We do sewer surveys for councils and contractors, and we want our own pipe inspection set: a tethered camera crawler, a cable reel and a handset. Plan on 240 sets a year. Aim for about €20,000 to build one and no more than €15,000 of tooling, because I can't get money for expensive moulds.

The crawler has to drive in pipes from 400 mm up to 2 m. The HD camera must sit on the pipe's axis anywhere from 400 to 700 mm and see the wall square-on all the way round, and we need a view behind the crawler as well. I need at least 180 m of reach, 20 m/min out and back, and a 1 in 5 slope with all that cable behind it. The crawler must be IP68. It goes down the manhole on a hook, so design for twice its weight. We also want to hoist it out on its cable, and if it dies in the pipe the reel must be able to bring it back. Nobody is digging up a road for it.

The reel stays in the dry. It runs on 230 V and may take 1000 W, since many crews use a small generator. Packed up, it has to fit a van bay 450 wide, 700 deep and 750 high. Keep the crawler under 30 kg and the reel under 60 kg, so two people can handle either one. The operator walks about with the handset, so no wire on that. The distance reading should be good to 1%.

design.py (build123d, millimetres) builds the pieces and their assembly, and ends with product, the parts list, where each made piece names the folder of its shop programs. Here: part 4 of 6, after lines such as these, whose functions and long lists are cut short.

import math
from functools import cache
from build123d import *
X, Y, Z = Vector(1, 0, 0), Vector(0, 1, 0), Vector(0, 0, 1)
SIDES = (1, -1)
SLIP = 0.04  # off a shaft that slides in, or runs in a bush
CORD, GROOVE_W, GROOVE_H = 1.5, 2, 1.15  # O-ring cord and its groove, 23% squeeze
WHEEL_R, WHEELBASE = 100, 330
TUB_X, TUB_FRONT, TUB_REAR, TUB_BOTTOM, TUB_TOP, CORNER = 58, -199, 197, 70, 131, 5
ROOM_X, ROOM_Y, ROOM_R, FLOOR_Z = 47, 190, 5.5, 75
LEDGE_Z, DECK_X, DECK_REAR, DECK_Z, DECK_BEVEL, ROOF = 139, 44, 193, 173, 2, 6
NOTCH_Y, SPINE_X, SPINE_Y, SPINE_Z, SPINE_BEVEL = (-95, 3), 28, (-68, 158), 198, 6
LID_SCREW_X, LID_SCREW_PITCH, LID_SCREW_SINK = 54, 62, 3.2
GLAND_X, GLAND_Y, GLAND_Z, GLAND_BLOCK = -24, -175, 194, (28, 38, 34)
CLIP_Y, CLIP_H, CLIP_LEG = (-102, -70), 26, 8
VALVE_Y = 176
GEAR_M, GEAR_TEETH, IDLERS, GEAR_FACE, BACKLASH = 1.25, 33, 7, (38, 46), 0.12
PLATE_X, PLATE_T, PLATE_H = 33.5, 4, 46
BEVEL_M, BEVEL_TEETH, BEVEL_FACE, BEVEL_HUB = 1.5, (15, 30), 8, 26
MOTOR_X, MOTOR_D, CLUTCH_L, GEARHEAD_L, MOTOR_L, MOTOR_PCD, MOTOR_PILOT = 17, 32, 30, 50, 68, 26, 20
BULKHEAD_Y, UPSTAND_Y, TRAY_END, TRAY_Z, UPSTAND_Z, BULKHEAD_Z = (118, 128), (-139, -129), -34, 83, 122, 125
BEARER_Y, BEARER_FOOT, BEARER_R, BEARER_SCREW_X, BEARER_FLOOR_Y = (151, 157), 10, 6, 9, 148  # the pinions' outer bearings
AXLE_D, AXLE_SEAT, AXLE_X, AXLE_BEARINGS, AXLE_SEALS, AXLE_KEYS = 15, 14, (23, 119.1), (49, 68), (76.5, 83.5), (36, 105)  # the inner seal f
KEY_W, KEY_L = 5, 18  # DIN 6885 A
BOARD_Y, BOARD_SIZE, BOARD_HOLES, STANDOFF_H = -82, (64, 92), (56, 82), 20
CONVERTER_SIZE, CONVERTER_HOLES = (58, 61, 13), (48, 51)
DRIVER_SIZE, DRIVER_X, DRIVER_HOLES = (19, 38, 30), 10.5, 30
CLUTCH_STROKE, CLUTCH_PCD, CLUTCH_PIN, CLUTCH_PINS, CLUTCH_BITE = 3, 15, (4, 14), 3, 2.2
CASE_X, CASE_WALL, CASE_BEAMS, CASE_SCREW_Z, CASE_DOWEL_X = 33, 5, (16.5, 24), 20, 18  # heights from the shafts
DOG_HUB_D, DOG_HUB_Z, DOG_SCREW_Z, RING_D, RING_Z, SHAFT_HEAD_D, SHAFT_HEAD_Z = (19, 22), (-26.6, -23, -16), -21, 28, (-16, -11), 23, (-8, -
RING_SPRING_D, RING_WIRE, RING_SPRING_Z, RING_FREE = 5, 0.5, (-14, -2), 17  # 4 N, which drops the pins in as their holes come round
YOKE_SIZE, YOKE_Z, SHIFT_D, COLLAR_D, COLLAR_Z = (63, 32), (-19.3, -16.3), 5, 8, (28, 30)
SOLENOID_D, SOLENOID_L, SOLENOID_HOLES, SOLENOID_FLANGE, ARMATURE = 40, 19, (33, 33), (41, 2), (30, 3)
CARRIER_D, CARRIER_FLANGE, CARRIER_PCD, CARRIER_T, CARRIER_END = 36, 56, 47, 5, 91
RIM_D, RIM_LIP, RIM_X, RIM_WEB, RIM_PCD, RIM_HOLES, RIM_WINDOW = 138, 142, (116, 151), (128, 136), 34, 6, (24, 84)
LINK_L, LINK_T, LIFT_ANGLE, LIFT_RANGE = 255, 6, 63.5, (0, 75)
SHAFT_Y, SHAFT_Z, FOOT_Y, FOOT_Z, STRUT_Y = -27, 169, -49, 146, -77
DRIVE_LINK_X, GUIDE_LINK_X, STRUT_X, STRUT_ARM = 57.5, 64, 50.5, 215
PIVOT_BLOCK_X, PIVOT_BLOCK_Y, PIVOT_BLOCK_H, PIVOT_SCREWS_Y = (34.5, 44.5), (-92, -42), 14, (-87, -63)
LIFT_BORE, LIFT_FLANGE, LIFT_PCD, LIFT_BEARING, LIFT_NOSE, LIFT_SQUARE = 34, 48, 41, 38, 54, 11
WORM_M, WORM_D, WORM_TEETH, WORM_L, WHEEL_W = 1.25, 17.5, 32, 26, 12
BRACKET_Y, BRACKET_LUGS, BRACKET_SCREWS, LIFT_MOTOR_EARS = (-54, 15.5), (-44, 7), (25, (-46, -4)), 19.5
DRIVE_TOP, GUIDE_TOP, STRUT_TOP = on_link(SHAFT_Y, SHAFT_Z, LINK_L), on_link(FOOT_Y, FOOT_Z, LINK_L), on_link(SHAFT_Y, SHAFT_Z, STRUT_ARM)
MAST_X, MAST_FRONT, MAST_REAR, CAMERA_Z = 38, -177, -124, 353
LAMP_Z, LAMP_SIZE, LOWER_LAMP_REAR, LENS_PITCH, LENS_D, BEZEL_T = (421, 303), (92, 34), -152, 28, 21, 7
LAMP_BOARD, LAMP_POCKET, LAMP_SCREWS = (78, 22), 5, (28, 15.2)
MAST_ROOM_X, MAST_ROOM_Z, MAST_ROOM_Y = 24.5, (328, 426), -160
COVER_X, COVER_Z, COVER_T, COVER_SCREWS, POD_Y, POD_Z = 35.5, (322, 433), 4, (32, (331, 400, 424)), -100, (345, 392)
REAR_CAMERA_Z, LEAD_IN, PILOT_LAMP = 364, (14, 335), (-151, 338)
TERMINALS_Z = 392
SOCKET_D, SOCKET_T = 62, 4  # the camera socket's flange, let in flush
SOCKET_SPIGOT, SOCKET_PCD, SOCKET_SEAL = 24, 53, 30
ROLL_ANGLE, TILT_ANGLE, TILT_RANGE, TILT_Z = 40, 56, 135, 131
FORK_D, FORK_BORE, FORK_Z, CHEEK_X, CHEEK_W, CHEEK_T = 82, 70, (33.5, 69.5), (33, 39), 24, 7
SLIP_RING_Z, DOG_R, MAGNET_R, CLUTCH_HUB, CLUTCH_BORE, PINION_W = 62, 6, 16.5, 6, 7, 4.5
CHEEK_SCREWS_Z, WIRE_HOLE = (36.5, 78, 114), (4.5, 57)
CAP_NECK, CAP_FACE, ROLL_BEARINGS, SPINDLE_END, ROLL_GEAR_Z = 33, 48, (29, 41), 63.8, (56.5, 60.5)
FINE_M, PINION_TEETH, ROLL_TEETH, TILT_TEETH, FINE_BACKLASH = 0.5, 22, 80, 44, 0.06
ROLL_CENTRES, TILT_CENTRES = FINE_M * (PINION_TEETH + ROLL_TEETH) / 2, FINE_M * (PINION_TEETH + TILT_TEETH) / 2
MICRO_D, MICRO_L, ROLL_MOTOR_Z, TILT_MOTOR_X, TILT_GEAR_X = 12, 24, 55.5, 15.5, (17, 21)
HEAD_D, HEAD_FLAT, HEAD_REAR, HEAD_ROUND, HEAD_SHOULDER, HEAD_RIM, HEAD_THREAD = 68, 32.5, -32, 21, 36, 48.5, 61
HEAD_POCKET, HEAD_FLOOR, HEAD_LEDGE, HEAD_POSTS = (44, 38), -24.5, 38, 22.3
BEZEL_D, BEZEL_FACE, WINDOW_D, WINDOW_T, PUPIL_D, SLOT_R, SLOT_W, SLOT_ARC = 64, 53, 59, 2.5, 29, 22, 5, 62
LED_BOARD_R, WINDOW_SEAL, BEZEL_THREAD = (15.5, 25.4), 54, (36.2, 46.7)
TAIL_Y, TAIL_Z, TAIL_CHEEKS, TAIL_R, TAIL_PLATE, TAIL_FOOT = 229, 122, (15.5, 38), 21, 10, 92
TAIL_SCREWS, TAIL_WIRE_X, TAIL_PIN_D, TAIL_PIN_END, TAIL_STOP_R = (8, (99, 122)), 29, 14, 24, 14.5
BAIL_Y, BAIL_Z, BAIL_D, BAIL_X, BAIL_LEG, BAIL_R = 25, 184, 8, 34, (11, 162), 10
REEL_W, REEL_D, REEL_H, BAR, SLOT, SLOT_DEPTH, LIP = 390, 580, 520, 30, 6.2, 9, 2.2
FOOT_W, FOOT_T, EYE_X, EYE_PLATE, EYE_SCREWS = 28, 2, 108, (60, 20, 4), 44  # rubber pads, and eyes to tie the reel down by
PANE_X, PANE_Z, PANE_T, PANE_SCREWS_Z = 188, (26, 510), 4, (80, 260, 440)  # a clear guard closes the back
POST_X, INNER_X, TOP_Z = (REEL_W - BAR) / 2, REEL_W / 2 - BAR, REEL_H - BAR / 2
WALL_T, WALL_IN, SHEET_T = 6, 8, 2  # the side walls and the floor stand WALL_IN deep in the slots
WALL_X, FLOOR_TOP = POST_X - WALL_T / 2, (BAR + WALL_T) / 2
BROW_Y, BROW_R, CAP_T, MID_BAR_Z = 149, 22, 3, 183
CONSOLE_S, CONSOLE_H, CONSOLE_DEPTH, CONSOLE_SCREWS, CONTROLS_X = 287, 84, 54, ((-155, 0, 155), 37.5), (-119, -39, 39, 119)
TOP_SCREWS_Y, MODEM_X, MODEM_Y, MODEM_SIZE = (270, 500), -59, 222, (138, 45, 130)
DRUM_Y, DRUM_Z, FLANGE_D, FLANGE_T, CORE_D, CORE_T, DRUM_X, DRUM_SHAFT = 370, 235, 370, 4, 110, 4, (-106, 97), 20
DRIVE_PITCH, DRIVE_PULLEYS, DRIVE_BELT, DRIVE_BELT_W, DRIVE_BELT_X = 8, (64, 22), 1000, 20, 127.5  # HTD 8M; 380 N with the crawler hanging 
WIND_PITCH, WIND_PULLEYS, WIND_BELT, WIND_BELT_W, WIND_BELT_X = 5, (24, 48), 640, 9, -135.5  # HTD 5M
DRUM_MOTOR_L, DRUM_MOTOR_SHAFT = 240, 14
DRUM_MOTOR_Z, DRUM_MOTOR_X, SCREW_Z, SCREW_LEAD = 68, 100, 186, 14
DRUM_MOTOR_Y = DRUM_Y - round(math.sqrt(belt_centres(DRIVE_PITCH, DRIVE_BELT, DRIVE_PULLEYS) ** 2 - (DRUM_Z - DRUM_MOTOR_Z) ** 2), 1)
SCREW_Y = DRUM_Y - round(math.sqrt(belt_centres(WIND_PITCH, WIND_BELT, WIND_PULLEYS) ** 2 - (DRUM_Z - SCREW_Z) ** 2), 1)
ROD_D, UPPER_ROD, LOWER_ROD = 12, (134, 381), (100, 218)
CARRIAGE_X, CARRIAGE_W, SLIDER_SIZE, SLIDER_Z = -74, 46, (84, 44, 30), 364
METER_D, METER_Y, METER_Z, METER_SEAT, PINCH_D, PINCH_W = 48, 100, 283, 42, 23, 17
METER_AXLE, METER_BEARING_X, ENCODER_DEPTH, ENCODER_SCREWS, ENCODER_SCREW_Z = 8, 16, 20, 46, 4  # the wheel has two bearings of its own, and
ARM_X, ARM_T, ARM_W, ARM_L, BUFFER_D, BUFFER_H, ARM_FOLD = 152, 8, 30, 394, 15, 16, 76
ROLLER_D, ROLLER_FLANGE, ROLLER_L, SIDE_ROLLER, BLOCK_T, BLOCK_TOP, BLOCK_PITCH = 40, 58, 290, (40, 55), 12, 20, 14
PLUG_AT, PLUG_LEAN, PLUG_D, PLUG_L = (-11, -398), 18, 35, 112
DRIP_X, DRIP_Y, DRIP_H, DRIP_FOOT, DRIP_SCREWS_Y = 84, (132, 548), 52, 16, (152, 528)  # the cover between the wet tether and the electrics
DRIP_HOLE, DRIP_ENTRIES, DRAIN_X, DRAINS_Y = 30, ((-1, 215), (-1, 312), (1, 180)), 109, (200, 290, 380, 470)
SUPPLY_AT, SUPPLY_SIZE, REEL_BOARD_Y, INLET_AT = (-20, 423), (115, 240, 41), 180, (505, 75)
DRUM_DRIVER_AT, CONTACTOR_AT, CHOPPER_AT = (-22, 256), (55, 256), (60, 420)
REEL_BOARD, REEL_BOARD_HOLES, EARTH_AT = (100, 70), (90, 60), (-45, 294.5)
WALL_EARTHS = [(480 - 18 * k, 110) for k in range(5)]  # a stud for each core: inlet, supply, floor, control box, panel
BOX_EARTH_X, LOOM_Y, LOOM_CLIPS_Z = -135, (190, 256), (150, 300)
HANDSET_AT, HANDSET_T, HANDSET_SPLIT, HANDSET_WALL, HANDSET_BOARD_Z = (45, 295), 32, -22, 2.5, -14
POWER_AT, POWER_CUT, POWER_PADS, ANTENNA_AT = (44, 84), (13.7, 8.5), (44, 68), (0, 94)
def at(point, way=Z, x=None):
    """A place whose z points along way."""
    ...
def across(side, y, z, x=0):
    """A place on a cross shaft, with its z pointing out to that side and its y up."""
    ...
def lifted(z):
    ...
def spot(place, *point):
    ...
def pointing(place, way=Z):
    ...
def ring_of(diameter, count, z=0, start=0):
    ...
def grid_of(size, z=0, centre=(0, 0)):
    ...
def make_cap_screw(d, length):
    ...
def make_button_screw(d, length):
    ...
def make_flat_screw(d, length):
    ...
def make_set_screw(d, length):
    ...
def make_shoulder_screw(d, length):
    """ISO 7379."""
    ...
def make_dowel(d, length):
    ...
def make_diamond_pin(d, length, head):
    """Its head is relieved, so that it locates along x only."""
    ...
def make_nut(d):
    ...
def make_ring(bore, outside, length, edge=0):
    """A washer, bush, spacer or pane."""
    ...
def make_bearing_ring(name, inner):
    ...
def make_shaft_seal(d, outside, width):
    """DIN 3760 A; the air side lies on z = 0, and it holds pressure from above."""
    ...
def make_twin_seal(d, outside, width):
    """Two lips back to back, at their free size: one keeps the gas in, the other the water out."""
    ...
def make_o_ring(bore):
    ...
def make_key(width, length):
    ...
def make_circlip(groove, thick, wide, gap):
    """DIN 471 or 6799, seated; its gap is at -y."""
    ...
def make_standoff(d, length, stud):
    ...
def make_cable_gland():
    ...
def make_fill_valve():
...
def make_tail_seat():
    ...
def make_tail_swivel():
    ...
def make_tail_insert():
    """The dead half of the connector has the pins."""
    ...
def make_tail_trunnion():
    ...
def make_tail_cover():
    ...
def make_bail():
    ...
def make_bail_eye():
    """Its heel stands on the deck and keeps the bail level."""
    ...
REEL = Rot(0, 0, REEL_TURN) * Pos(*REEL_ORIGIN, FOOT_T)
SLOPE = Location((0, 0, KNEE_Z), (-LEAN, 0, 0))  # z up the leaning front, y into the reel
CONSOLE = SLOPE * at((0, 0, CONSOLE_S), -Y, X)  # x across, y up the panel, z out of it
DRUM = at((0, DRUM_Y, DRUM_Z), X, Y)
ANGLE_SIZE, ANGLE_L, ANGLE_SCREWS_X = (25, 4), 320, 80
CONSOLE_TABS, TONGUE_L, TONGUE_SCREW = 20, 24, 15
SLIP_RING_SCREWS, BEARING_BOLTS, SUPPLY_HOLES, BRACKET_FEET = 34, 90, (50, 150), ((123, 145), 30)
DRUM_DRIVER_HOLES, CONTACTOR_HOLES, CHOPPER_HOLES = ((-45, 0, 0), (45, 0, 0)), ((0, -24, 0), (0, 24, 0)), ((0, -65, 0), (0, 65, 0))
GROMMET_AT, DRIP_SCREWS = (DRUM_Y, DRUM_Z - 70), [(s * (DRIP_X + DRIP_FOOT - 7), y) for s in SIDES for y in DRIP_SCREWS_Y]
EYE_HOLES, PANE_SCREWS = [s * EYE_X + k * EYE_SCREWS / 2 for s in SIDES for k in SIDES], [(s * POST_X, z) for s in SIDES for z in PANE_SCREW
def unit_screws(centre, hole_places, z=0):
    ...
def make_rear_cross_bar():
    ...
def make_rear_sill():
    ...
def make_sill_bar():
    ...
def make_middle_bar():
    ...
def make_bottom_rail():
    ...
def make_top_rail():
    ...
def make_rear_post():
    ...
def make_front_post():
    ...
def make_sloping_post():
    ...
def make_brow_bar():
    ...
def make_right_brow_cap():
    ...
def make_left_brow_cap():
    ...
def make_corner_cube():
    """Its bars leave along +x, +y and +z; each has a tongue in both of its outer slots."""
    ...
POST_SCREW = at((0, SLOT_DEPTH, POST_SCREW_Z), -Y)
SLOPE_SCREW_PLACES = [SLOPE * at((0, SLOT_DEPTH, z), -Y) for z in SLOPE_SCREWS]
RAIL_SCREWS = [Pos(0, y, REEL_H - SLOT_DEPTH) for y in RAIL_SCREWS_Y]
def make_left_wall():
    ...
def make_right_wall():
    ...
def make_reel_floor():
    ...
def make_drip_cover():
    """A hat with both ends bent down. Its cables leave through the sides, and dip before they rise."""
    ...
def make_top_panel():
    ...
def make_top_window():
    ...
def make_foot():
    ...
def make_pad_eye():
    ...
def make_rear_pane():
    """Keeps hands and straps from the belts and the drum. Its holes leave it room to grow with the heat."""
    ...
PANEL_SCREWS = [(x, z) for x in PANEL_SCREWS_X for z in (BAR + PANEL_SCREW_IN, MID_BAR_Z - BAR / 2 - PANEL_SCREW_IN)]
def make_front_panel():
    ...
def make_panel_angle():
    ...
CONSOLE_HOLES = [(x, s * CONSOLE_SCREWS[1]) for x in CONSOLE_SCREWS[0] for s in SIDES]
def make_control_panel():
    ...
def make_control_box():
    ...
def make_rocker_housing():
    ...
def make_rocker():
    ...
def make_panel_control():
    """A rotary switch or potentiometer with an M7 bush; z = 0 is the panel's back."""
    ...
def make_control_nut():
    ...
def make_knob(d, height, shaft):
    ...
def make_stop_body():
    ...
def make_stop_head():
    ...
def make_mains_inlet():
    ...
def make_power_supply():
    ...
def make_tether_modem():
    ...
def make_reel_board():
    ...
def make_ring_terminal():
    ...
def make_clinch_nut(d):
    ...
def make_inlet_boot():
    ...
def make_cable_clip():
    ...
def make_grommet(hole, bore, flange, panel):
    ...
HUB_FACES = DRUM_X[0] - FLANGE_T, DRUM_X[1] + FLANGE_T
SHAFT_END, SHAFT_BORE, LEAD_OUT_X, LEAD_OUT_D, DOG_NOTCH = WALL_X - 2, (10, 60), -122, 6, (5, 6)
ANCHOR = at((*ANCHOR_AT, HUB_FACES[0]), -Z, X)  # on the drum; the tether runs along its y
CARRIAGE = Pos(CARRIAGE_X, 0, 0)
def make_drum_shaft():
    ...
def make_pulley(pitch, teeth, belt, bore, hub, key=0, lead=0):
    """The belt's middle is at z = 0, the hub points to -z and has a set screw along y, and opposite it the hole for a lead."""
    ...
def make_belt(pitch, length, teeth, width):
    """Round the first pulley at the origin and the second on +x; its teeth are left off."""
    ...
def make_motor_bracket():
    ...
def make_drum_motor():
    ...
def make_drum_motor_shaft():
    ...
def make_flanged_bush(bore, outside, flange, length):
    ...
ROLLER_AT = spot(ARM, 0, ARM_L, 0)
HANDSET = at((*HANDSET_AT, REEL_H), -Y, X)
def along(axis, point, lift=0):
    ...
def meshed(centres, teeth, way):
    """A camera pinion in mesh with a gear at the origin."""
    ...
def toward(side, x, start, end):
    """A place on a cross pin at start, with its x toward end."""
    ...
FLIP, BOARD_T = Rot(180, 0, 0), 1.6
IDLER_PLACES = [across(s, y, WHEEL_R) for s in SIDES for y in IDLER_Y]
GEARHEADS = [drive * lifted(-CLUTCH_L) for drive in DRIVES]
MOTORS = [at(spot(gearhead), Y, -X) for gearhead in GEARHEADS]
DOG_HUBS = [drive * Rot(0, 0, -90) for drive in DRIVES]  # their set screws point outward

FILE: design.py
AXLE_BEARING_PLACES = [wheel * lifted(z) for wheel in WHEELS for z in AXLE_BEARINGS]
BOARD_Z = TRAY_Z + STANDOFF_H
LINK_WAY = Y.rotate(Axis.X, 180 - LIFT_ANGLE)
DRIVE_LINKS = [at((x, SHAFT_Y, SHAFT_Z), X, LINK_WAY) for x in (DRIVE_LINK_X, -DRIVE_LINK_X - LINK_T)]
GUIDE_LINKS = [at((x, FOOT_Y, FOOT_Z), X, LINK_WAY) for x in (GUIDE_LINK_X, -GUIDE_LINK_X - LINK_T)]
LINK_EYES = [(DRIVE_TOP, DRIVE_LINK_X), ((FOOT_Y, FOOT_Z), GUIDE_LINK_X), (GUIDE_TOP, GUIDE_LINK_X)]
STRUT_FOOT = (STRUT_Y, FOOT_Z)
WORM_BEARINGS = [WORM * lifted(BRACKET_LUGS[0] - SHAFT_Y - 6), WORM * lifted(BRACKET_LUGS[1] - SHAFT_Y)]
ROLL_MOTOR, TILT_MOTOR = FORK * Pos(0, -ROLL_CENTRES, ROLL_MOTOR_Z), HEAD * along(X, (TILT_MOTOR_X, 0, -TILT_CENTRES))
TRUNNIONS, CHEEKS = [TILT_AXIS * across(s, 0, 0) for s in SIDES], [FORK * across(s, 0, 0, CHEEK_X[1]) for s in SIDES]
CAMERA_SHAFTS = [
    CAMERA_BASE * lifted(ROLL_MOTOR_Z) * meshed(ROLL_CENTRES, ROLL_TEETH, -90 - ROLL_ANGLE), TRUNNIONS[0] * lifted(TILT_MOTOR_X) * meshed(TILT_CENTRES, TILT_TEETH, -90 - TILT_ANGLE)
]
ROLL_SCREW_WAY = X.rotate(Axis.Z, ROLL_SCREW_ANGLE)
STOP_PIN = SWIVEL * Rot(STOP_START, 0, 0) * at((22.5, 0, TAIL_STOP_R), -X)

CORNERS = [(s, y, z) for s in SIDES for y, z in ((BAR / 2, BAR / 2), (REEL_D - BAR / 2, BAR / 2), (REEL_D - BAR / 2, TOP_Z))]
INWARD = [Vector(-s, 1 if y < BAR else -1, 1 if z < BAR else -1) for s, y, z in CORNERS]
CUBES = [REEL * at((s * POST_X, y, z), Z * w.Z, X * w.X if w.X * w.Y * w.Z > 0 else Y * w.Y) for (s, y, z), w in zip(CORNERS, INWARD)]
CUBE_SCREWS = [cube * at(a * (BAR / 2 + TONGUE_SCREW) - b * (BAR / 2 - 1), -b) for cube in CUBES for a in (X, Y, Z) for b in (X, Y, Z) if a != b]
WALLS_IN = lambda y, z: [REEL * at((s * WALL_X, y, z), -X * s, -Y * s) for s in SIDES]
WALLS_OUT = lambda y, z: [REEL * across(s, y, z, WALL_X + WALL_T) for s in SIDES]
PANEL, REEL_DRUM, TRAVERSE, TROLLEY = REEL * CONSOLE, REEL * DRUM, REEL * along(X, (0, SCREW_Y, SCREW_Z)), REEL * CARRIAGE
DRUM_MOTOR = REEL * along(X, (DRUM_MOTOR_X, DRUM_MOTOR_Y, DRUM_MOTOR_Z))
PULLEYS = [REEL_DRUM * lifted(DRIVE_BELT_X), DRUM_MOTOR * lifted(DRIVE_BELT_X - DRUM_MOTOR_X), REEL_DRUM * lifted(WIND_BELT_X) * Rot(0, 180, 0), TRAVERSE * lifted(WIND_BELT_X)]
PULLEY_SIZES = [
    (DRIVE_PITCH, DRIVE_PULLEYS[0], DRIVE_BELT_W, DRUM_SHAFT, (40, 8), 6), (DRIVE_PITCH, DRIVE_PULLEYS[1], DRIVE_BELT_W, DRUM_MOTOR_SHAFT, (32, 8), 5),
    (WIND_PITCH, WIND_PULLEYS[0], WIND_BELT_W, DRUM_SHAFT, (32, 12.5), 0, LEAD_OUT_D + 1), (WIND_PITCH, WIND_PULLEYS[1], WIND_BELT_W, 16, (32, 10)),
]

PULLEY_SCREWS = [p * at((0, bore / 2 + 8, -belt / 2 - 2.5 - hub[1] / 2), Y) for p, (_, _, belt, bore, hub, *_) in zip(PULLEYS, PULLEY_SIZES)]
TETHER_END = REEL_DRUM * ANCHOR
HUBS = [REEL_DRUM * lifted(HUB_FACES[1]), REEL_DRUM * lifted(HUB_FACES[0]) * FLIP]
INLET, RING_SEAT, TRAVERSE_SEAT = (WALLS_OUT(*p)[1] for p in (INLET_AT, (DRUM_Y, DRUM_Z), (SCREW_Y, SCREW_Z)))
PANEL_TABS = [PANEL * at((s * (INNER_X - SHEET_T), k * CONSOLE_TABS, -BAR / 2), -X * s, Y * s) for s in SIDES for k in SIDES]
EARTHS = [
    REEL * Pos(*EARTH_AT, FLOOR_TOP) * Rot(0, 0, 90), PANEL * at((BOX_EARTH_X, 0, -CONSOLE_DEPTH - SHEET_T / 2), -Z, -Y),
    *[WALLS_IN(*p)[1] * Rot(0, 0, 180) for p in WALL_EARTHS], PANEL_TABS[2],
]
LUG_T = 0.8  # of a ring terminal, and of the toothed washer that bites through the anodising under it
POST_PLACES = [REEL * Pos(s * POST_X, 0, 0) for s in SIDES]
ENCODER, METER = TROLLEY * along(X, (CARRIAGE_W / 2, METER_Y, METER_Z)), TROLLEY * at((0, METER_Y, METER_Z), X, -Z)
METER_BEARINGS = [TROLLEY * across(s, METER_Y, METER_Z, METER_BEARING_X) for s in SIDES]
ROLLER = REEL * along(X, ROLLER_AT)
BLOCKS = [REEL * Pos(ROLLER_AT + X * s * (ARM_X + ARM_T + BLOCK_T / 2)) for s in SIDES]
COLLARS = [REEL * at((s * (ARM_X - 1.7), *LOWER_ROD), X * s, Y * s) for s in SIDES]  # set to squeeze the 2 mm washers by 0.3
PLUG = REEL * Location((*PLUG_AT, 5.4 - FOOT_T), (-PLUG_LEAN, 0, 0))
FERRULE = REEL * at((-37, -22, 297), (6, -18, -3))
PALM = REEL * HANDSET
ON_HANDSET_BOARD = lambda points: [PALM * Pos(*p, HANDSET_BOARD_Z + BOARD_T) for p in points]
HANDSET_SWITCH = PALM * at((*POWER_AT, -HANDSET_T), -Z, X)
STRAP_END = (222, 200, 457)


# ==== words for the parts list, the wiring and the order of assembly ====

COUNTS = {}


def made(name, count, material, finish, *threads):
    COUNTS[name] = count
    return name, {"folder": name.lower().replace(" ", "_"), "material": material, "finish": finish, **({"threads": list(threads)} if threads else {})}


def stock(name, count, size):
    COUNTS[name] = count
    return name, {"bought": size, **({"finish": "stainless steel"} if size.startswith(("ISO", "DIN")) else {})}


def bought(name, count, what, material, finish, grams, *threads, **words):
    COUNTS[name] = count
    return name, {"bought": what, "material": material, "finish": finish, "grams": grams, **({"threads": list(threads)} if threads else {}), **words}


def thread(male, d, pitch, start, end):
    """Between two points, or two heights on z."""
    ends = [[0, 0, p] if isinstance(p, (int, float)) else list(p) for p in (start, end)]
    return {"male": male, "d": d, "pitch": pitch, "from": ends[0], "to": ends[1]}


def tapped(d, pitch, points, way, depth):
    return [thread(False, d, pitch, p, Vector(p) + way * depth) for p in points]


def each(*names):
    """Copies by name: "Rim" gives all, "Rim-2" one."""
    return [c for name in names for c in ([f"{name}-{k + 1}" for k in range(COUNTS[name])] if name in COUNTS else [name])]


def share(index, of, *names):
    """The copies that belong to one of several like places."""
    return [c for name in names for n in [COUNTS[name] // of] for c in each(name)[index * n : (index + 1) * n]]


def put(copies, way=None, travel=30, **words):
    names = each(copies) if isinstance(copies, str) else each(*copies)
    return {"put": names, **({"from": list(way), "travel": travel} if way is not None else {}), **words}


def thread_in(copies, *moves):
    return put(copies, path=[list(move) for move in moves])


def aside(name, way, travel, *steps):
    """Built up first, then put in as one; without a travel, way lists its moves."""
    return [{"group": name, "steps": flat(steps)}, put("@" + name, way, travel) if travel else thread_in("@" + name, *way)]


def flat(steps):
    return [s for step in steps for s in (flat(step) if isinstance(step, (list, tuple)) else [step])]


def joint(name, on, moves, place, way=Z, kind="hinge", **words):
    return {"name": name, "type": kind, "on": on, "moves": moves, "at": list(spot(place)), "axis": list(pointing(place, way)), **words}


def cable(d, finish, *runs):
    """runs: a body, the place that the points are given in, and the points."""
    stations = [(body, spot(place, *p)) for body, place, *points in runs for p in points]
    ways = [(b[1] - a[1]).normalized() for a, b in zip(stations, stations[1:])]
    ways = [ways[0], *[(a + b).normalized() for a, b in zip(ways, ways[1:])], ways[-1]]
    return {"d": d, "finish": finish, "through": [[body, list(p), list(w)] for (body, p), w in zip(stations, ways)]}


if __name__ == "__main__":
    assembly = Compound(children=[
        Location() * make_tub(),  # Tub-1
        lifted(TUB_TOP - GROOVE_H / 2) * make_lid_seal(),  # Lid seal-1
        Location() * make_lid(),  # Lid-1
        *[Pos(*p, LEDGE_Z - LID_SCREW_SINK) * make_cap_screw(3, 12) for p in LID_SCREWS],  # Lid screw
        Pos(GLAND_X, GLAND_Y, DECK_Z) * make_gland_block(),  # Gland block-1
        Pos(GLAND_X, GLAND_Y, DECK_Z + GROOVE_H / 2) * make_o_ring(20),  # Gland block seal-1
        *[at((*p, DECK_Z - ROOF), -Z) * make_cap_screw(3, 12) for p in GLAND_SCREWS],  # Gland block screw
        at((GLAND_X, GLAND_Y + GLAND_BLOCK[1] / 2 + 1, GLAND_Z), Y) * make_cable_gland(),  # Cable gland-1
        at((LEAD_IN[0], MAST_REAR + COVER_T, LEAD_IN[1]), Y, X) * make_cable_gland(),  # Cable gland-2
        lifted(DECK_Z) * make_lead_clip(),  # Lead clip-1
        *[Pos(*p, DECK_Z + CLIP_H - 3.2) * make_cap_screw(3, 30) for p in CLIP_SCREWS],  # Clip screw
        SONDE * make_sonde(),  # Sonde-1
        SONDE * lifted(GROOVE_H / 2) * make_o_ring(12),  # Sonde seal-1
        SONDE * lifted(-ROOF) * FLIP * make_nut(10),  # Sonde nut-1
        Pos(0, VALVE_Y, DECK_Z) * make_fill_valve(),  # Fill valve-1
        FORK * at(CAP_VALVE, Y) * make_fill_valve(),  # Fill valve-2
        Location() * make_motor_bulkhead(),  # Motor bulkhead-1
        Location() * make_board_tray(),  # Board tray-1
        *[at((s * PLATE_X, 0, WHEEL_R), X * s, Y) * make_gear_plate() for s in SIDES],  # Gear plate
        *[across(s, *p, PLATE_X + PLATE_T) * make_flat_screw(4, 12) for s in SIDES for p in PLATE_SCREWS],  # Plate screw
        *[at((*p, TUB_BOTTOM), -Z) * make_flat_screw(5, 12) for p in FLOOR_SCREWS],  # Floor screw
        *[Pos(*p, FLOOR_Z + GROOVE_H / 2) * make_o_ring(5.5) for p in FLOOR_SCREWS],  # Floor screw seal
        Pos(*FLOOR_DOWELS[0], FLOOR_Z - 3) * make_dowel(4, 8),  # Floor dowel-1
        Pos(*FLOOR_DOWELS[1], FLOOR_Z - 3) * make_diamond_pin(4, 8, 3),  # Floor diamond pin-1
        Location() * make_clutch_case(),  # Clutch case-1
        *[at(p, Y) * lifted(BULKHEAD_T) * make_cap_screw(4, 20) for p in CASE_SCREWS],  # Clutch case screw
        *[at(p, Y) * lifted(-4) * make_dowel(3, 10) for p in CASE_DOWELS],  # Clutch case dowel
        *[p * make_clutch_hub() for p in DOG_HUBS],  # Clutch hub
        *[p * at((0, 9, DOG_SCREW_Z), Y) * make_set_screw(3, 6) for p in DOG_HUBS],  # Clutch hub screw
        *[p * make_clutch_ring() for p in DRIVES],  # Clutch ring
        *[p * Pos(q) * make_dowel(*CLUTCH_PIN) for p in DRIVES for q in ring_of(CLUTCH_PCD, CLUTCH_PINS, RING_Z[0] - CLUTCH_BITE, 90)],  # Clutch pin
        *[p * lifted(RING_SPRING_Z[0]) * make_ring_spring() for p in DRIVES],  # Ring spring
        *[p * make_clutch_shaft() for p in DRIVES],  # Clutch shaft
        *[p * lifted(BULKHEAD_T) * FLIP * make_flanged_bush(8, 10.02, 15, 8.5) for p in DRIVES],  # Clutch bush
        CLUTCHES * make_clutch_yoke(),  # Clutch yoke-1
        CLUTCHES * lifted(YOKE_Z[0]) * FLIP * make_button_screw(3, 8),  # Yoke screw-1
        CLUTCHES * make_shift_rod(),  # Shift rod-1
        CLUTCHES * lifted(BULKHEAD_T) * make_return_spring(),  # Return spring-1
        SOLENOID * make_solenoid(),  # Clutch solenoid-1
        SOLENOID * make_solenoid_plunger(),  # Solenoid plunger-1
        *[SOLENOID * Pos(p) * make_cap_screw(3, 8) for p in grid_of(SOLENOID_HOLES, SOLENOID_FLANGE[1])],  # Solenoid screw
        *[p * Pos(q) * make_button_screw(3, 10) for p in GEARHEADS for q in ring_of(MOTOR_PCD, 4, CASE_WALL, 45)],  # Gearhead screw
        *[p * make_drive_gearhead() for p in GEARHEADS],  # Drive gearhead
        *[p * make_drive_motor() for p in MOTORS],  # Drive motor
        *[p * lifted(-CLUTCH_L) * make_motor_shaft(8, 9.9, 13.5, 1, CLUTCH_L + DOG_HUB_Z[0]) for p in DOG_HUBS],  # Drive shaft
        *[p * make_bevel_pinion() for p in PINIONS],  # Bevel pinion
        *[p * at((0, 7, PINION_SCREW_Z), Y) * make_set_screw(4, 4) for p in PINIONS],  # Pinion screw
        Location() * make_pinion_bearer(),  # Pinion bearer-1
        *[at((s * MOTOR_X, BEARER_Y[0], WHEEL_R), Y) * make_ring(6, 8.02, 6) for s in SIDES],  # Pinion bush
        *[at(p, Y) * lifted(-BEARER_SINK) * make_cap_screw(4, 45) for p in BEARER_SCREWS],  # Bearer screw
        *[p * lifted(MOTOR_X) * make_bevel_wheel() for p in WHEELS[::2]],  # Bevel wheel
        *[p * make_axle_spacer() for p in WHEELS[1::2]],  # Axle spacer
        *[p * make_idler_gear() for p in IDLER_PLACES],  # Idler gear
        *[p * lifted(GEAR_FACE[0]) * make_ring(12, 14.02, 6) for p in IDLER_PLACES],  # Idler bush
        *[p * make_idler_pin() for p in IDLER_PLACES],  # Idler pin
        *[p * make_axle_gear() for p in WHEELS],  # Axle gear
        Pos(0, BOARD_Y, TRAY_Z) * make_module(CONVERTER_SIZE, tuple(grid_of(CONVERTER_HOLES)), 3),  # Converter-1
        *[Pos(p) * make_button_screw(3, 16) for p in grid_of(CONVERTER_HOLES, TRAY_Z + CONVERTER_SIZE[2] - 3, (0, BOARD_Y))],  # Converter screw
        *[Pos(p) * make_standoff(3, STANDOFF_H, 6) for p in grid_of(BOARD_HOLES, TRAY_Z, (0, BOARD_Y))],  # Tall standoff
        Pos(0, BOARD_Y, BOARD_Z) * make_crawler_board(),  # Crawler board-1
        *[Pos(p) * make_button_screw(3, 6) for p in grid_of(BOARD_HOLES, BOARD_Z + BOARD_T, (0, BOARD_Y))],  # Crawler board screw
        *[p * make_module(DRIVER_SIZE, ((0, DRIVER_HOLES / 2, 0), (0, -DRIVER_HOLES / 2, 0)), 3) for p in DRIVERS],  # Wheel driver
        *[p * Pos(0, s * DRIVER_HOLES / 2, DRIVER_SIZE[2] - 3) * make_cap_screw(3, 35) for p in DRIVERS for s in SIDES],  # Wheel driver screw
        *[p * make_stub_axle() for p in WHEELS],  # Stub axle
        *[p * make_bearing_ring("6902", True) for p in AXLE_BEARING_PLACES],  # Axle bearing inner
        *[p * make_bearing_ring("6902", False) for p in AXLE_BEARING_PLACES],  # Axle bearing outer
        *[p * make_axle_carrier() for p in WHEELS],  # Axle carrier
        *[p * lifted(AXLE_SEALS[1]) * facing * make_shaft_seal(AXLE_D, 26, 7) for p in WHEELS for facing in (FLIP, Location())],  # Axle seal
        *[p * lifted(TUB_X - 5) * make_o_ring(33) for p in WHEELS],  # Axle carrier seal
        *[p * Pos(q) * make_button_screw(3, 12) for p in WHEELS for q in ring_of(CARRIER_PCD, 4, TUB_X + CARRIER_T, 45)],  # Axle carrier screw
        *[p * at((AXLE_SEAT / 2 - 3, 0, z), X, Z) * make_key(KEY_W, KEY_L) for p in WHEELS for z in AXLE_KEYS],  # Axle key
        *[p * lifted(BEVEL_HUB - 1.05) * make_circlip(13.4, 1, 2.1, 3.3) for p in WHEELS],  # Axle circlip
        *[p * make_extender() for p in WHEELS],  # Extender
        *[p * lifted(AXLE_X[1]) * make_ring(6.4, 17, 3) for p in WHEELS],  # Extender washer
        *[p * lifted(AXLE_X[1] + 3) * make_cap_screw(6, 16) for p in WHEELS],  # Extender screw
        *[p * make_rim() for p in WHEELS],  # Rim
        *[p * make_tyre() for p in WHEELS],  # Tyre
        *[p * Pos(q) * make_button_screw(5, 12) for p in WHEELS for q in ring_of(RIM_PCD, RIM_HOLES, RIM_WEB[1] - 3, 30)],  # Rim screw
        LIFT_SHAFT * make_lift_shaft(),  # Lift shaft-1
        LIFT_SHAFT * at((5.5, 0, 0), X, Z) * make_key(KEY_W, KEY_L),  # Lift key-1
        LIFT_SHAFT * make_slip_hub(),  # Slip hub-1
        LIFT_SHAFT * at((-16.49, 0, -9.5), -X) * make_set_screw(4, 8),  # Slip hub screw-1
        LIFT_SIDES[0] * make_worm_wheel(),  # Worm wheel-1
        LIFT_SHAFT * lifted(WHEEL_W / 2) * make_disc_spring(),  # Disc spring-1
        LIFT_SHAFT * lifted(WHEEL_W / 2 + SPRING_H) * make_slip_nut(),  # Slip nut-1
        LIFT_SHAFT * at((0, (HUB_D - SLIP) / 2 + 4, WHEEL_W / 2 + SPRING_H + NUT_H / 2), Y) * make_set_screw(3, 4),  # Slip nut screw-1
        *[p * make_lift_carrier() for p in LIFT_SIDES],  # Lift carrier
        *[p * lifted(LIFT_BEARING) * make_bearing_ring("6902", True) for p in LIFT_SIDES],  # Lift bearing inner
        *[p * lifted(LIFT_BEARING) * make_bearing_ring("6902", False) for p in LIFT_SIDES],  # Lift bearing outer
        *[p * lifted(LIFT_NOSE - 0.5) * FLIP * make_twin_seal(15, 26, 7) for p in LIFT_SIDES],  # Lift seal
        *[p * lifted(SPINE_X - 3.5) * make_o_ring(31) for p in LIFT_SIDES],  # Lift carrier seal
        *[p * Pos(q) * make_button_screw(3, 8) for p in LIFT_SIDES for q in ring_of(LIFT_PCD, 4, SPINE_X + 4, 45)],  # Lift carrier screw
        LIFT_SIDES[1] * lifted(22) * make_ring(20.2, 27.96, 10),  # Lift sensor stator-1
        LIFT_SIDES[1] * lifted(22) * make_ring(16.96, 20, 10),  # Lift sensor rotor-1
        Location() * make_worm_bracket(),  # Worm bracket-1
        *[at((*p, TUB_TOP - 6), -Z) * make_button_screw(4, 12) for p in WORM_SCREWS],  # Worm bracket screw
        WORM * make_worm(),  # Worm-1
        WORM * at((6.5, 0, WORM_SCREW_Z), X) * make_set_screw(4, 4),  # Worm screw-1
        WORM_BEARINGS[0] * make_bearing_ring("6900", True),  # Worm front bearing inner-1
        WORM_BEARINGS[0] * make_bearing_ring("6900", False),  # Worm front bearing outer-1
        WORM_BEARINGS[1] * make_bearing_ring("6901", True),  # Worm rear bearing inner-1
        WORM_BEARINGS[1] * make_bearing_ring("6901", False),  # Worm rear bearing outer-1
        LIFT_MOTOR * make_lift_motor(),  # Lift motor-1
        LIFT_MOTOR * make_motor_shaft(6, 7.9, 16, 0.5),  # Lift motor shaft-1
        *[LIFT_MOTOR * at((s * LIFT_MOTOR_EARS, 0, -4), -Z) * make_cap_screw(3, 12) for s in SIDES],  # Lift motor screw
        *[Pos(s * sum(PIVOT_BLOCK_X) / 2, 0, LEDGE_Z) * make_pivot_block() for s in SIDES],  # Pivot block
        *[Pos(*p, LEDGE_Z + PIVOT_BLOCK_H) * make_cap_screw(4, 18) for p in PIVOT_SCREWS],  # Pivot block screw
        *[p * make_drive_link() for p in DRIVE_LINKS],  # Drive link
        *[p * lifted(DRIVE_LINK_X + LINK_T) * make_ring(5.3, 15, 1.2) for p in LIFT_SIDES],  # Drive link washer
        *[p * lifted(DRIVE_LINK_X + LINK_T + 1.2) * make_button_screw(5, 10) for p in LIFT_SIDES],  # Drive link screw
        *[p * make_guide_link() for p in GUIDE_LINKS],  # Guide link
        *[across(s, *p, x) * make_ring(8, 10.02, LINK_T) for s in SIDES for p, x in LINK_EYES],  # Link bush
        *[across(s, *p, x + LINK_T + 0.2) * make_circlip(6, 0.7, 3, 5.3) for s in SIDES for p, x in LINK_EYES],  # Link clip
        *[across(s, *p, x) * make_link_pin() for s in SIDES for p, x in (*PIN_SEATS, ((FOOT_Y, FOOT_Z), PIVOT_BLOCK_X[1]))],  # Link pin
        *[toward(s, STRUT_X, STRUT_TOP, STRUT_FOOT) * make_gas_spring_tube() for s in SIDES],  # Gas spring tube
        *[toward(s, STRUT_X, STRUT_FOOT, STRUT_TOP) * make_gas_spring_rod() for s in SIDES],  # Gas spring rod
        *[p * make_shoulder_screw(6, 10) for s in SIDES for p in (across(s, *STRUT_TOP, DRIVE_LINK_X) * FLIP, across(s, *STRUT_FOOT, PIVOT_BLOCK_X[1]))],  # Gas spring screw
        *[across(s, *p, x) * make_ring(6.2, 10, 3) for s in SIDES for p, x in ((STRUT_TOP, DRIVE_LINK_X - 3), (STRUT_FOOT, PIVOT_BLOCK_X[1]))],  # Gas spring spacer
        Location() * make_lamp_carrier(),  # Lamp carrier-1
        *[p * lifted(-LAMP_POCKET) * make_lamp_board() for p in LAMPS],  # Lamp board
        *[p * lifted(-GROOVE_H / 2) * make_lamp_seal() for p in LAMPS],  # Lamp seal
        *[p * make_lamp_bezel() for p in LAMPS],  # Lamp bezel
        *[p * Pos(*q) * make_lamp_lens() for p in LAMPS for q in LENSES],  # Lamp lens
        *[p * Pos(q) * make_cap_screw(2.5, 12) for p in LAMPS for q in grid_of(LAMP_SCREWS, BEZEL_T - 4)],  # Lamp screw
        at((LAMP_WIRE_X, LAMP_WIRE_Y, LAMP_Z[1] - LAMP_SIZE[1] / 2), -Z) * make_set_screw(6, 6),  # Wire way plug-1
        at((0, MAST_REAR - GROOVE_H / 2, 0), -Y, X) * make_cover_seal(),  # Cover seal-1
        Location() * make_carrier_cover(),  # Carrier cover-1
        *[at((x, MAST_REAR + COVER_T, z), Y) * make_button_screw(3, 10) for x, z in COVER_HOLES],  # Cover screw
        at((0, POD_Y, REAR_CAMERA_Z), Y) * make_rear_camera(),  # Rear camera-1
        at((MAST_X, *PILOT_LAMP), X) * make_pressure_lamp(),  # Pressure lamp-1
        at((0, MAST_ROOM_Y, TERMINALS_Z), Y, X) * make_terminal_block(12, 2.54),  # Terminal block-1
        CAMERA_BASE * make_camera_socket(),  # Camera socket-1
        CAMERA_BASE * lifted(-SOCKET_T - GROOVE_H / 2) * make_o_ring(SOCKET_SEAL),  # Socket seal-1
        CAMERA_BASE * Pos(*SOCKET_DOWEL, -SOCKET_T - 5) * make_dowel(3, 8),  # Socket dowel-1
        *[CAMERA_BASE * Pos(p) * make_flat_screw(3, 10) for p in SOCKET_SCREWS],  # Socket screw
        *[CAMERA_BASE * p * make_contact_insert(16, 11.5, 10) for p in (lifted(4), lifted(4.1) * FLIP)],  # Camera contacts
        CAMERA_BASE * make_locking_ring(),  # Locking ring-1
        CAMERA_BASE * make_camera_spindle(),  # Camera spindle-1
        CAMERA_BASE * lifted(9) * make_o_ring(22),  # Spindle seal-1
        CAMERA_BASE * Pos(0, KEY_PIN_R, 11) * make_dowel(2, 6),  # Key pin-1
        CAMERA_BASE * make_roll_gear(),  # Roll gear-1
        CAMERA_BASE * at(ROLL_SCREW_WAY * 16 + Z * ROLL_SCREW_Z, ROLL_SCREW_WAY) * make_set_screw(3, 4),  # Roll gear screw-1
        CAMERA_BASE * Pos(0, MAGNET_R, ROLL_GEAR_Z[1] - 3) * make_ring(0, 3, 3),  # Roll magnet-1
        CAMERA_BASE * lifted(ROLL_GEAR_Z[1] + 0.05) * make_circlip(23.9, 1.2, 3, 5),  # Spindle circlip-1
        CAMERA_BASE * lifted(SLIP_RING_Z) * make_camera_slip_ring(),  # Camera slip ring stator-1
        FORK * make_slip_ring_rotor(),  # Camera slip ring rotor-1
        FORK * make_fork_cap(),  # Fork cap-1
        *[FORK * lifted(z) * make_bearing_ring("6805", True) for z in ROLL_BEARINGS],  # Roll bearing inner
        *[FORK * lifted(z) * make_bearing_ring("6805", False) for z in ROLL_BEARINGS],  # Roll bearing outer
        FORK * lifted(ROLL_BEARINGS[0] - 6) * make_twin_seal(28, 38, 5),  # Roll seal-1
        FORK * lifted(41) * make_o_ring(67),  # Fork cap seal-1
        *[p * make_micro_motor() for p in (ROLL_MOTOR, TILT_MOTOR)],  # Camera motor
        *[p * make_motor_shaft(3, 4.9, 5.7, 0.5, 1) for p in CAMERA_SHAFTS],  # Camera motor shaft
        *[p * lifted(1.2) * make_pinion_hub() for p in CAMERA_SHAFTS],  # Pinion hub
        *[p * lifted(1.45) * make_ring(CLUTCH_HUB - 0.02, CLUTCH_BORE + 0.02, 4) for p in CAMERA_SHAFTS],  # Tolerance ring
        *[p * lifted(1.2) * make_camera_pinion() for p in CAMERA_SHAFTS],  # Camera pinion
        FORK * at((0, -ROLL_CENTRES - MICRO_D / 2 - 3, MOTOR_SCREW_Z), -Y) * make_set_screw(3, 3),  # Camera motor screw-1
        HEAD * Pos(4, 0, MICRO_D / 2 + 3 - TILT_CENTRES) * make_set_screw(3, 3),  # Camera motor screw-2
        *[FORK * Pos(*p, CAP_FACE) * make_standoff(2, 4, 4) for p in BOARD_POSTS],  # Small standoff
        FORK * lifted(CAP_FACE + 4) * make_camera_board(),  # Camera board-1
        *[FORK * Pos(*p, CAP_FACE + 5) * make_cap_screw(2, 4) for p in BOARD_POSTS],  # Camera board screw
        FORK * make_fork(),  # Fork-1

        *[p * make_cheek_cover() for p in CHEEKS],  # Cheek cover
        *[p * lifted(GROOVE_H / 2) * make_cheek_seal() for p in CHEEKS],  # Cheek seal
        *[p * Pos(0, CHEEK_SCREWS_Z[0], CHEEK_T) * make_flat_screw(3, 16) for p in CHEEKS],  # Fork cap screw
        *[p * Pos(0, z, CHEEK_T) * make_flat_screw(3, 12) for p in CHEEKS for z in CHEEK_SCREWS_Z[1:]],  # Cheek screw
        *[p * make_trunnion() for p in TRUNNIONS],  # Trunnion
        TRUNNIONS[1] * lifted(TILT_GEAR_X[0]) * make_ring(3.5, 4.5 - SLIP, 21.5),  # Tilt liner-1
        TRUNNIONS[0] * make_tilt_gear(),  # Tilt gear-1
        *[p * lifted(HEAD_FLAT - 9.2) * make_bearing_ring("688", True) for p in TRUNNIONS],  # Tilt bearing inner
        *[p * lifted(HEAD_FLAT - 9.2) * make_bearing_ring("688", False) for p in TRUNNIONS],  # Tilt bearing outer
        *[p * lifted(HEAD_FLAT - 0.1) * FLIP * make_twin_seal(8, 16, 4) for p in TRUNNIONS],  # Tilt seal
        HEAD * make_camera_head(),  # Camera head-1
        HEAD * make_motor_saddle(),  # Motor saddle-1
        *[HEAD * Pos(*p, SADDLE_TOP - 5.2) * make_cap_screw(2.5, 16) for p in SADDLE_SCREWS],  # Saddle screw
        HEAD * make_zoom_module(),  # Zoom module-1
        HEAD * lifted(HEAD_LEDGE + 2) * make_led_ring_board(),  # LED ring board-1
        *[HEAD * Pos(0, s * HEAD_POSTS, HEAD_LEDGE + 3) * make_cap_screw(2, 6) for s in SIDES],  # Zoom module screw
        HEAD * lifted(HEAD_RIM - GROOVE_H / 2) * make_o_ring(WINDOW_SEAL),  # Window seal-1
        HEAD * lifted(HEAD_RIM) * make_ring(0, WINDOW_D, WINDOW_T),  # Window-1
        HEAD * make_camera_bezel(),  # Camera bezel-1
        Location() * make_tail_seat(),  # Tail seat-1
        at((TAIL_WIRE_X, TUB_REAR + GROOVE_H / 2, TAIL_Z), Y) * make_o_ring(11),  # Tail seat seal-1
        *[at((x, TUB_REAR + TAIL_PLATE - 5.2, z), Y) * make_cap_screw(5, 12) for x, z in SEAT_SCREWS],  # Tail seat screw
        SWIVEL * make_tail_swivel(),  # Tail swivel-1
        SWIVEL * make_tail_insert(),  # Tail contacts-1
        STOP_PIN * make_dowel(6, 45),  # Tail stop pin-1
        *[p * make_tail_trunnion() for p in TAIL_SIDES],  # Tail trunnion
        *[p * lifted(20.5) * make_o_ring(11) for p in TAIL_SIDES],  # Tail trunnion seal
        *[p * make_tail_cover() for p in TAIL_SIDES],  # Tail cover
        *[p * lifted(TAIL_CHEEKS[1] - GROOVE_H / 2) * make_o_ring(16) for p in TAIL_SIDES],  # Tail cover seal
        TAIL_SIDES[0] * lifted(8.5) * make_ring(6.3, 7.5 - SLIP, 15.5),  # Tail liner-1
        BAIL * make_bail(),  # Bail-1
        *[BAIL * Pos(s * BAIL_X, 0, 0) * make_bail_eye() for s in SIDES],  # Bail eye
        *[across(s, BAIL_Y, BAIL_Z, SPINE_X) * make_shoulder_screw(8, 12) for s in SIDES],  # Bail screw
        *[p * make_corner_cube() for p, (_, _, z) in zip(CUBES, CORNERS) if z < BAR],  # Corner cube
        *[p * make_corner_cube() for p, (_, _, z) in zip(CUBES, CORNERS) if z > BAR],  # Top corner cube
        *[p * make_set_screw(5, 8) for p in CUBE_SCREWS],  # Corner screw
        *[REEL * Pos(s * POST_X, y, 0) * make_foot() for s, y, z in CORNERS if z < BAR],  # Foot
        *[REEL * at((s * POST_X, BAR, BAR / 2), Y, X) * make_bottom_rail() for s in SIDES],  # Bottom rail
        *[REEL * at((s * POST_X, BROW_Y + BAR, TOP_Z), Y, X) * make_top_rail() for s in SIDES],  # Top rail
        *[REEL * Pos(s * POST_X, REEL_D - BAR / 2, BAR) * make_rear_post() for s in SIDES],  # Rear post
        *[REEL * Pos(s * POST_X, BAR / 2, BAR) * make_front_post() for s in SIDES],  # Front post
        *[REEL * SLOPE * Pos(s * POST_X, BAR / 2, 0) * make_sloping_post() for s in SIDES],  # Sloping post
        REEL * along(X, (-INNER_X, REEL_D - BAR / 2, TOP_Z)) * make_rear_cross_bar(),  # Rear cross bar-1
        REEL * along(X, (-INNER_X, REEL_D - BAR / 2, BAR / 2)) * make_rear_sill(),  # Rear sill-1
        REEL * along(X, (-INNER_X, BAR / 2, BAR / 2)) * make_sill_bar(),  # Sill bar-1
        REEL * along(X, (-INNER_X, BAR / 2, MID_BAR_Z)) * make_middle_bar(),  # Middle bar-1
        *[REEL * across(s, BAR / 2, MID_BAR_Z, REEL_W / 2) * make_ring(6.4, 18, 1.6) for s in SIDES],  # Middle bar washer
        *[REEL * across(s, BAR / 2, MID_BAR_Z, REEL_W / 2 + 1.6) * make_button_screw(6, 45) for s in SIDES],  # Middle bar screw
        REEL * along(X, (0, BROW_Y + BAR / 2, TOP_Z)) * make_brow_bar(),  # Brow bar-1
        *[REEL * at((s * POST_X, BROW_Y + 6, TOP_Z), -Y) * make_button_screw(6, 40) for s in SIDES],  # Brow screw
        REEL * along(X, ((REEL_W - CAP_T) / 2, BROW_Y + BAR / 2, TOP_Z)) * make_right_brow_cap(),  # Right brow cap-1
        REEL * along(X, ((CAP_T - REEL_W) / 2, BROW_Y + BAR / 2, TOP_Z)) * make_left_brow_cap(),  # Left brow cap-1
        REEL * along(X, (WALL_X, 0, 0)) * make_right_wall(),  # Right wall-1
        REEL * along(X, (-WALL_X - WALL_T, 0, 0)) * make_left_wall(),  # Left wall-1
        *[p * POST_SCREW * make_button_screw(4, 20) for p in POST_PLACES],  # Post screw
        *[p * q * make_button_screw(4, 20) for p in POST_PLACES for q in SLOPE_SCREW_PLACES],  # Slope screw
        *[p * q * make_button_screw(4, 20) for p in POST_PLACES for q in RAIL_SCREWS],  # Rail screw
        REEL * lifted(FLOOR_TOP - WALL_T) * make_reel_floor(),  # Reel floor-1
        *[REEL * at((s * EYE_X, REEL_D, BAR / 2), Y, X) * make_pad_eye() for s in SIDES],  # Anchor eye
        *[REEL * at((x, REEL_D + EYE_PLATE[2], BAR / 2), Y) * make_button_screw(5, 25) for x in EYE_HOLES],  # Anchor eye screw
        REEL * at((0, REEL_D, 0), Y, -X) * make_rear_pane(),  # Rear pane-1
        *[REEL * at((x, REEL_D + PANE_T, z), Y) * make_ring(4.3, 12, 1) for x, z in PANE_SCREWS],  # Rear pane washer
        *[REEL * at((x, REEL_D + PANE_T + 1, z), Y) * make_button_screw(4, 25) for x, z in PANE_SCREWS],  # Rear pane screw
        REEL * lifted(FLOOR_TOP) * make_drip_cover(),  # Drip cover-1
        *[REEL * Pos(*p, FLOOR_TOP + SHEET_T) * make_button_screw(4, 8) for p in DRIP_SCREWS],  # Drip cover screw
        *[REEL * at((s * DRIP_X, y, FLOOR_TOP + DRIP_H / 2), -X * s) * make_grommet(DRIP_HOLE, 24, 37, SHEET_T) for s, y in DRIP_ENTRIES],  # Drip cover grommet
        *[REEL * p * make_panel_angle() for p in (Pos(0, SHEET_T, BAR), at((0, SHEET_T, MID_BAR_Z - BAR / 2), -Z, -X))],  # Panel angle
        *[REEL * at((s * ANGLE_SCREWS_X, BAR / 2, z + way.Z * ANGLE_SIZE[1]), way) * make_button_screw(4, 25) for z, way in ((BAR, Z), (MID_BAR_Z - BAR / 2, -Z)) for s in SIDES],  # Angle screw
        REEL * at((0, SHEET_T, 0), -Y, X) * make_front_panel(),  # Front panel-1
        *[REEL * at((x, 0, z), -Y) * make_button_screw(4, 6) for x, z in PANEL_SCREWS],  # Front panel screw
        REEL * make_top_panel(),  # Top panel-1
        REEL * lifted(REEL_H - SHEET_T) * make_top_window(),  # Top window-1
        *[REEL * at((s * (INNER_X - SHEET_T), y, TOP_Z), -X * s) * make_button_screw(4, 25) for s in SIDES for y in TOP_SCREWS_Y],  # Top panel screw
        REEL * Pos(MODEM_X, MODEM_Y, REEL_H - SHEET_T) * make_tether_modem(),  # Line unit-1
        *[REEL * Pos(MODEM_X + s * 55, MODEM_Y, REEL_H) * make_button_screw(4, 8) for s in SIDES],  # Line unit screw
        PANEL * make_control_panel(),  # Control panel-1
        *[p * lifted(2 * LUG_T if p is EARTHS[-1] else 0) * make_button_screw(4, 25) for p in PANEL_TABS],  # Control panel screw
        PANEL * make_control_box(),  # Control box-1
        *[PANEL * Pos(*p) * make_button_screw(3, 6) for p in CONSOLE_HOLES],  # Control box screw
        *[PANEL * at((*p, -2 * SHEET_T), -Z) * make_clinch_nut(3) for p in CONSOLE_HOLES],  # Control box nut
        PANEL * Pos(CONTROLS_X[0], 6) * make_rocker_housing(),  # Power switch-1
        PANEL * Pos(CONTROLS_X[0], 6) * make_rocker(),  # Power rocker-1
        PANEL * Pos(CONTROLS_X[1], 6, -SHEET_T) * make_panel_control(),  # Mode switch-1
        PANEL * Pos(CONTROLS_X[2], 6, -SHEET_T) * make_panel_control(),  # Speed control-1
        *[PANEL * Pos(x, 6) * make_control_nut() for x in CONTROLS_X[1:3]],  # Control nut
        *[PANEL * Pos(x, 6, 1) * Rot(0, 0, 120) * make_knob(30, 16, 5.98) for x in CONTROLS_X[1:3]],  # Panel knob
        PANEL * Pos(CONTROLS_X[3], 6) * make_stop_body(),  # Stop button body-1
        PANEL * Pos(CONTROLS_X[3], 6) * make_stop_head(),  # Stop button head-1
        PANEL * Pos(CONTROLS_X[3], 6, -SHEET_T - 4) * make_ring(22, 28, 4),  # Stop button nut-1
        INLET * make_mains_inlet(),  # Mains inlet-1
        *[INLET * Pos(s * 20, 0, 3) * make_button_screw(3, 8) for s in SIDES],  # Inlet screw
        INLET * make_inlet_boot(),  # Inlet boot-1
        *[p * make_ring(4.3, 8, LUG_T) for p in EARTHS],  # Earth washer
        *[p * lifted(LUG_T) * make_ring_terminal() for p in EARTHS],  # Earth terminal
        *[p * lifted(2 * LUG_T) * make_button_screw(4, 8) for p in EARTHS[:-1]],  # Earth stud
        EARTHS[1] * lifted(-SHEET_T) * FLIP * make_clinch_nut(4),  # Earth nut-1
        *[WALLS_IN(sum(LOOM_Y) / 2, z)[1] * make_cable_clip() for z in LOOM_CLIPS_Z],  # Cable clip
        REEL * along(X, (-WALL_X - WALL_T, *GROMMET_AT)) * make_grommet(12, 7.2, 14.4, WALL_T),  # Grommet-1
        REEL * Pos(*SUPPLY_AT, FLOOR_TOP) * make_power_supply(),  # Power supply-1
        *[REEL * at(p, -Z) * make_button_screw(4, 10) for p in grid_of(SUPPLY_HOLES, FLOOR_TOP - WALL_T, SUPPLY_AT)],  # Power supply screw
        *[REEL * Pos(p) * make_standoff(3, 8, 6) for p in grid_of(REEL_BOARD_HOLES, FLOOR_TOP, (0, REEL_BOARD_Y))],  # Short standoff
        REEL * Pos(0, REEL_BOARD_Y, FLOOR_TOP + 8) * make_reel_board(),  # Reel board-1
        *[REEL * Pos(p) * make_button_screw(3, 6) for p in grid_of(REEL_BOARD_HOLES, FLOOR_TOP + 8 + BOARD_T, (0, REEL_BOARD_Y))],  # Reel board screw
        REEL * Pos(*DRUM_DRIVER_AT, FLOOR_TOP) * make_module((104, 60, 27), DRUM_DRIVER_HOLES, 4),  # Drum driver-1
        *[REEL * Pos(p) * make_cap_screw(4, 30) for p in unit_screws(DRUM_DRIVER_AT, DRUM_DRIVER_HOLES, FLOOR_TOP + 24)],  # Drum driver screw
        REEL * Pos(*CONTACTOR_AT, FLOOR_TOP) * make_module((30, 60, 37), CONTACTOR_HOLES, 4),  # Contactor-1
        *[REEL * Pos(p) * make_cap_screw(4, 40) for p in unit_screws(CONTACTOR_AT, CONTACTOR_HOLES, FLOOR_TOP + 34)],  # Contactor screw
        REEL * Pos(*CHOPPER_AT, FLOOR_TOP) * make_module((32, 150, 27), CHOPPER_HOLES, 4),  # Brake chopper-1
        *[REEL * Pos(p) * make_cap_screw(4, 30) for p in unit_screws(CHOPPER_AT, CHOPPER_HOLES, FLOOR_TOP + 24)],  # Brake chopper screw
        REEL * Pos(DRUM_MOTOR_X, DRUM_MOTOR_Y, FLOOR_TOP) * make_motor_bracket(),  # Motor bracket-1
        *[REEL * Pos(x, DRUM_MOTOR_Y + s * BRACKET_FEET[1], FLOOR_TOP + 4) * make_button_screw(6, 10) for x in BRACKET_FEET[0] for s in SIDES],  # Motor bracket screw
        DRUM_MOTOR * make_drum_motor(),  # Drum motor-1
        DRUM_MOTOR * make_drum_motor_shaft(),  # Drum motor shaft-1
        *[DRUM_MOTOR * Pos(p) * make_button_screw(5, 12) for p in ring_of(50, 4, 4, 45)],  # Drum motor screw
        PULLEYS[0] * make_pulley(*PULLEY_SIZES[0]),  # Drum pulley-1
        PULLEYS[1] * make_pulley(*PULLEY_SIZES[1]),  # Motor pulley-1
        PULLEYS[2] * make_pulley(*PULLEY_SIZES[2]),  # Wind pulley-1
        PULLEYS[3] * make_pulley(*PULLEY_SIZES[3]),  # Traverse pulley-1
        *[p * make_set_screw(5, 8) for p in PULLEY_SCREWS],  # Pulley screw
        REEL * toward(1, DRIVE_BELT_X, (DRUM_Y, DRUM_Z), (DRUM_MOTOR_Y, DRUM_MOTOR_Z)) * make_belt(DRIVE_PITCH, DRIVE_BELT, DRIVE_PULLEYS, DRIVE_BELT_W),  # Drive belt-1
        REEL * toward(1, WIND_BELT_X, (DRUM_Y, DRUM_Z), (SCREW_Y, SCREW_Z)) * make_belt(WIND_PITCH, WIND_BELT, WIND_PULLEYS, WIND_BELT_W),  # Wind belt-1
        REEL_DRUM * make_drum_shaft(),  # Drum shaft-1
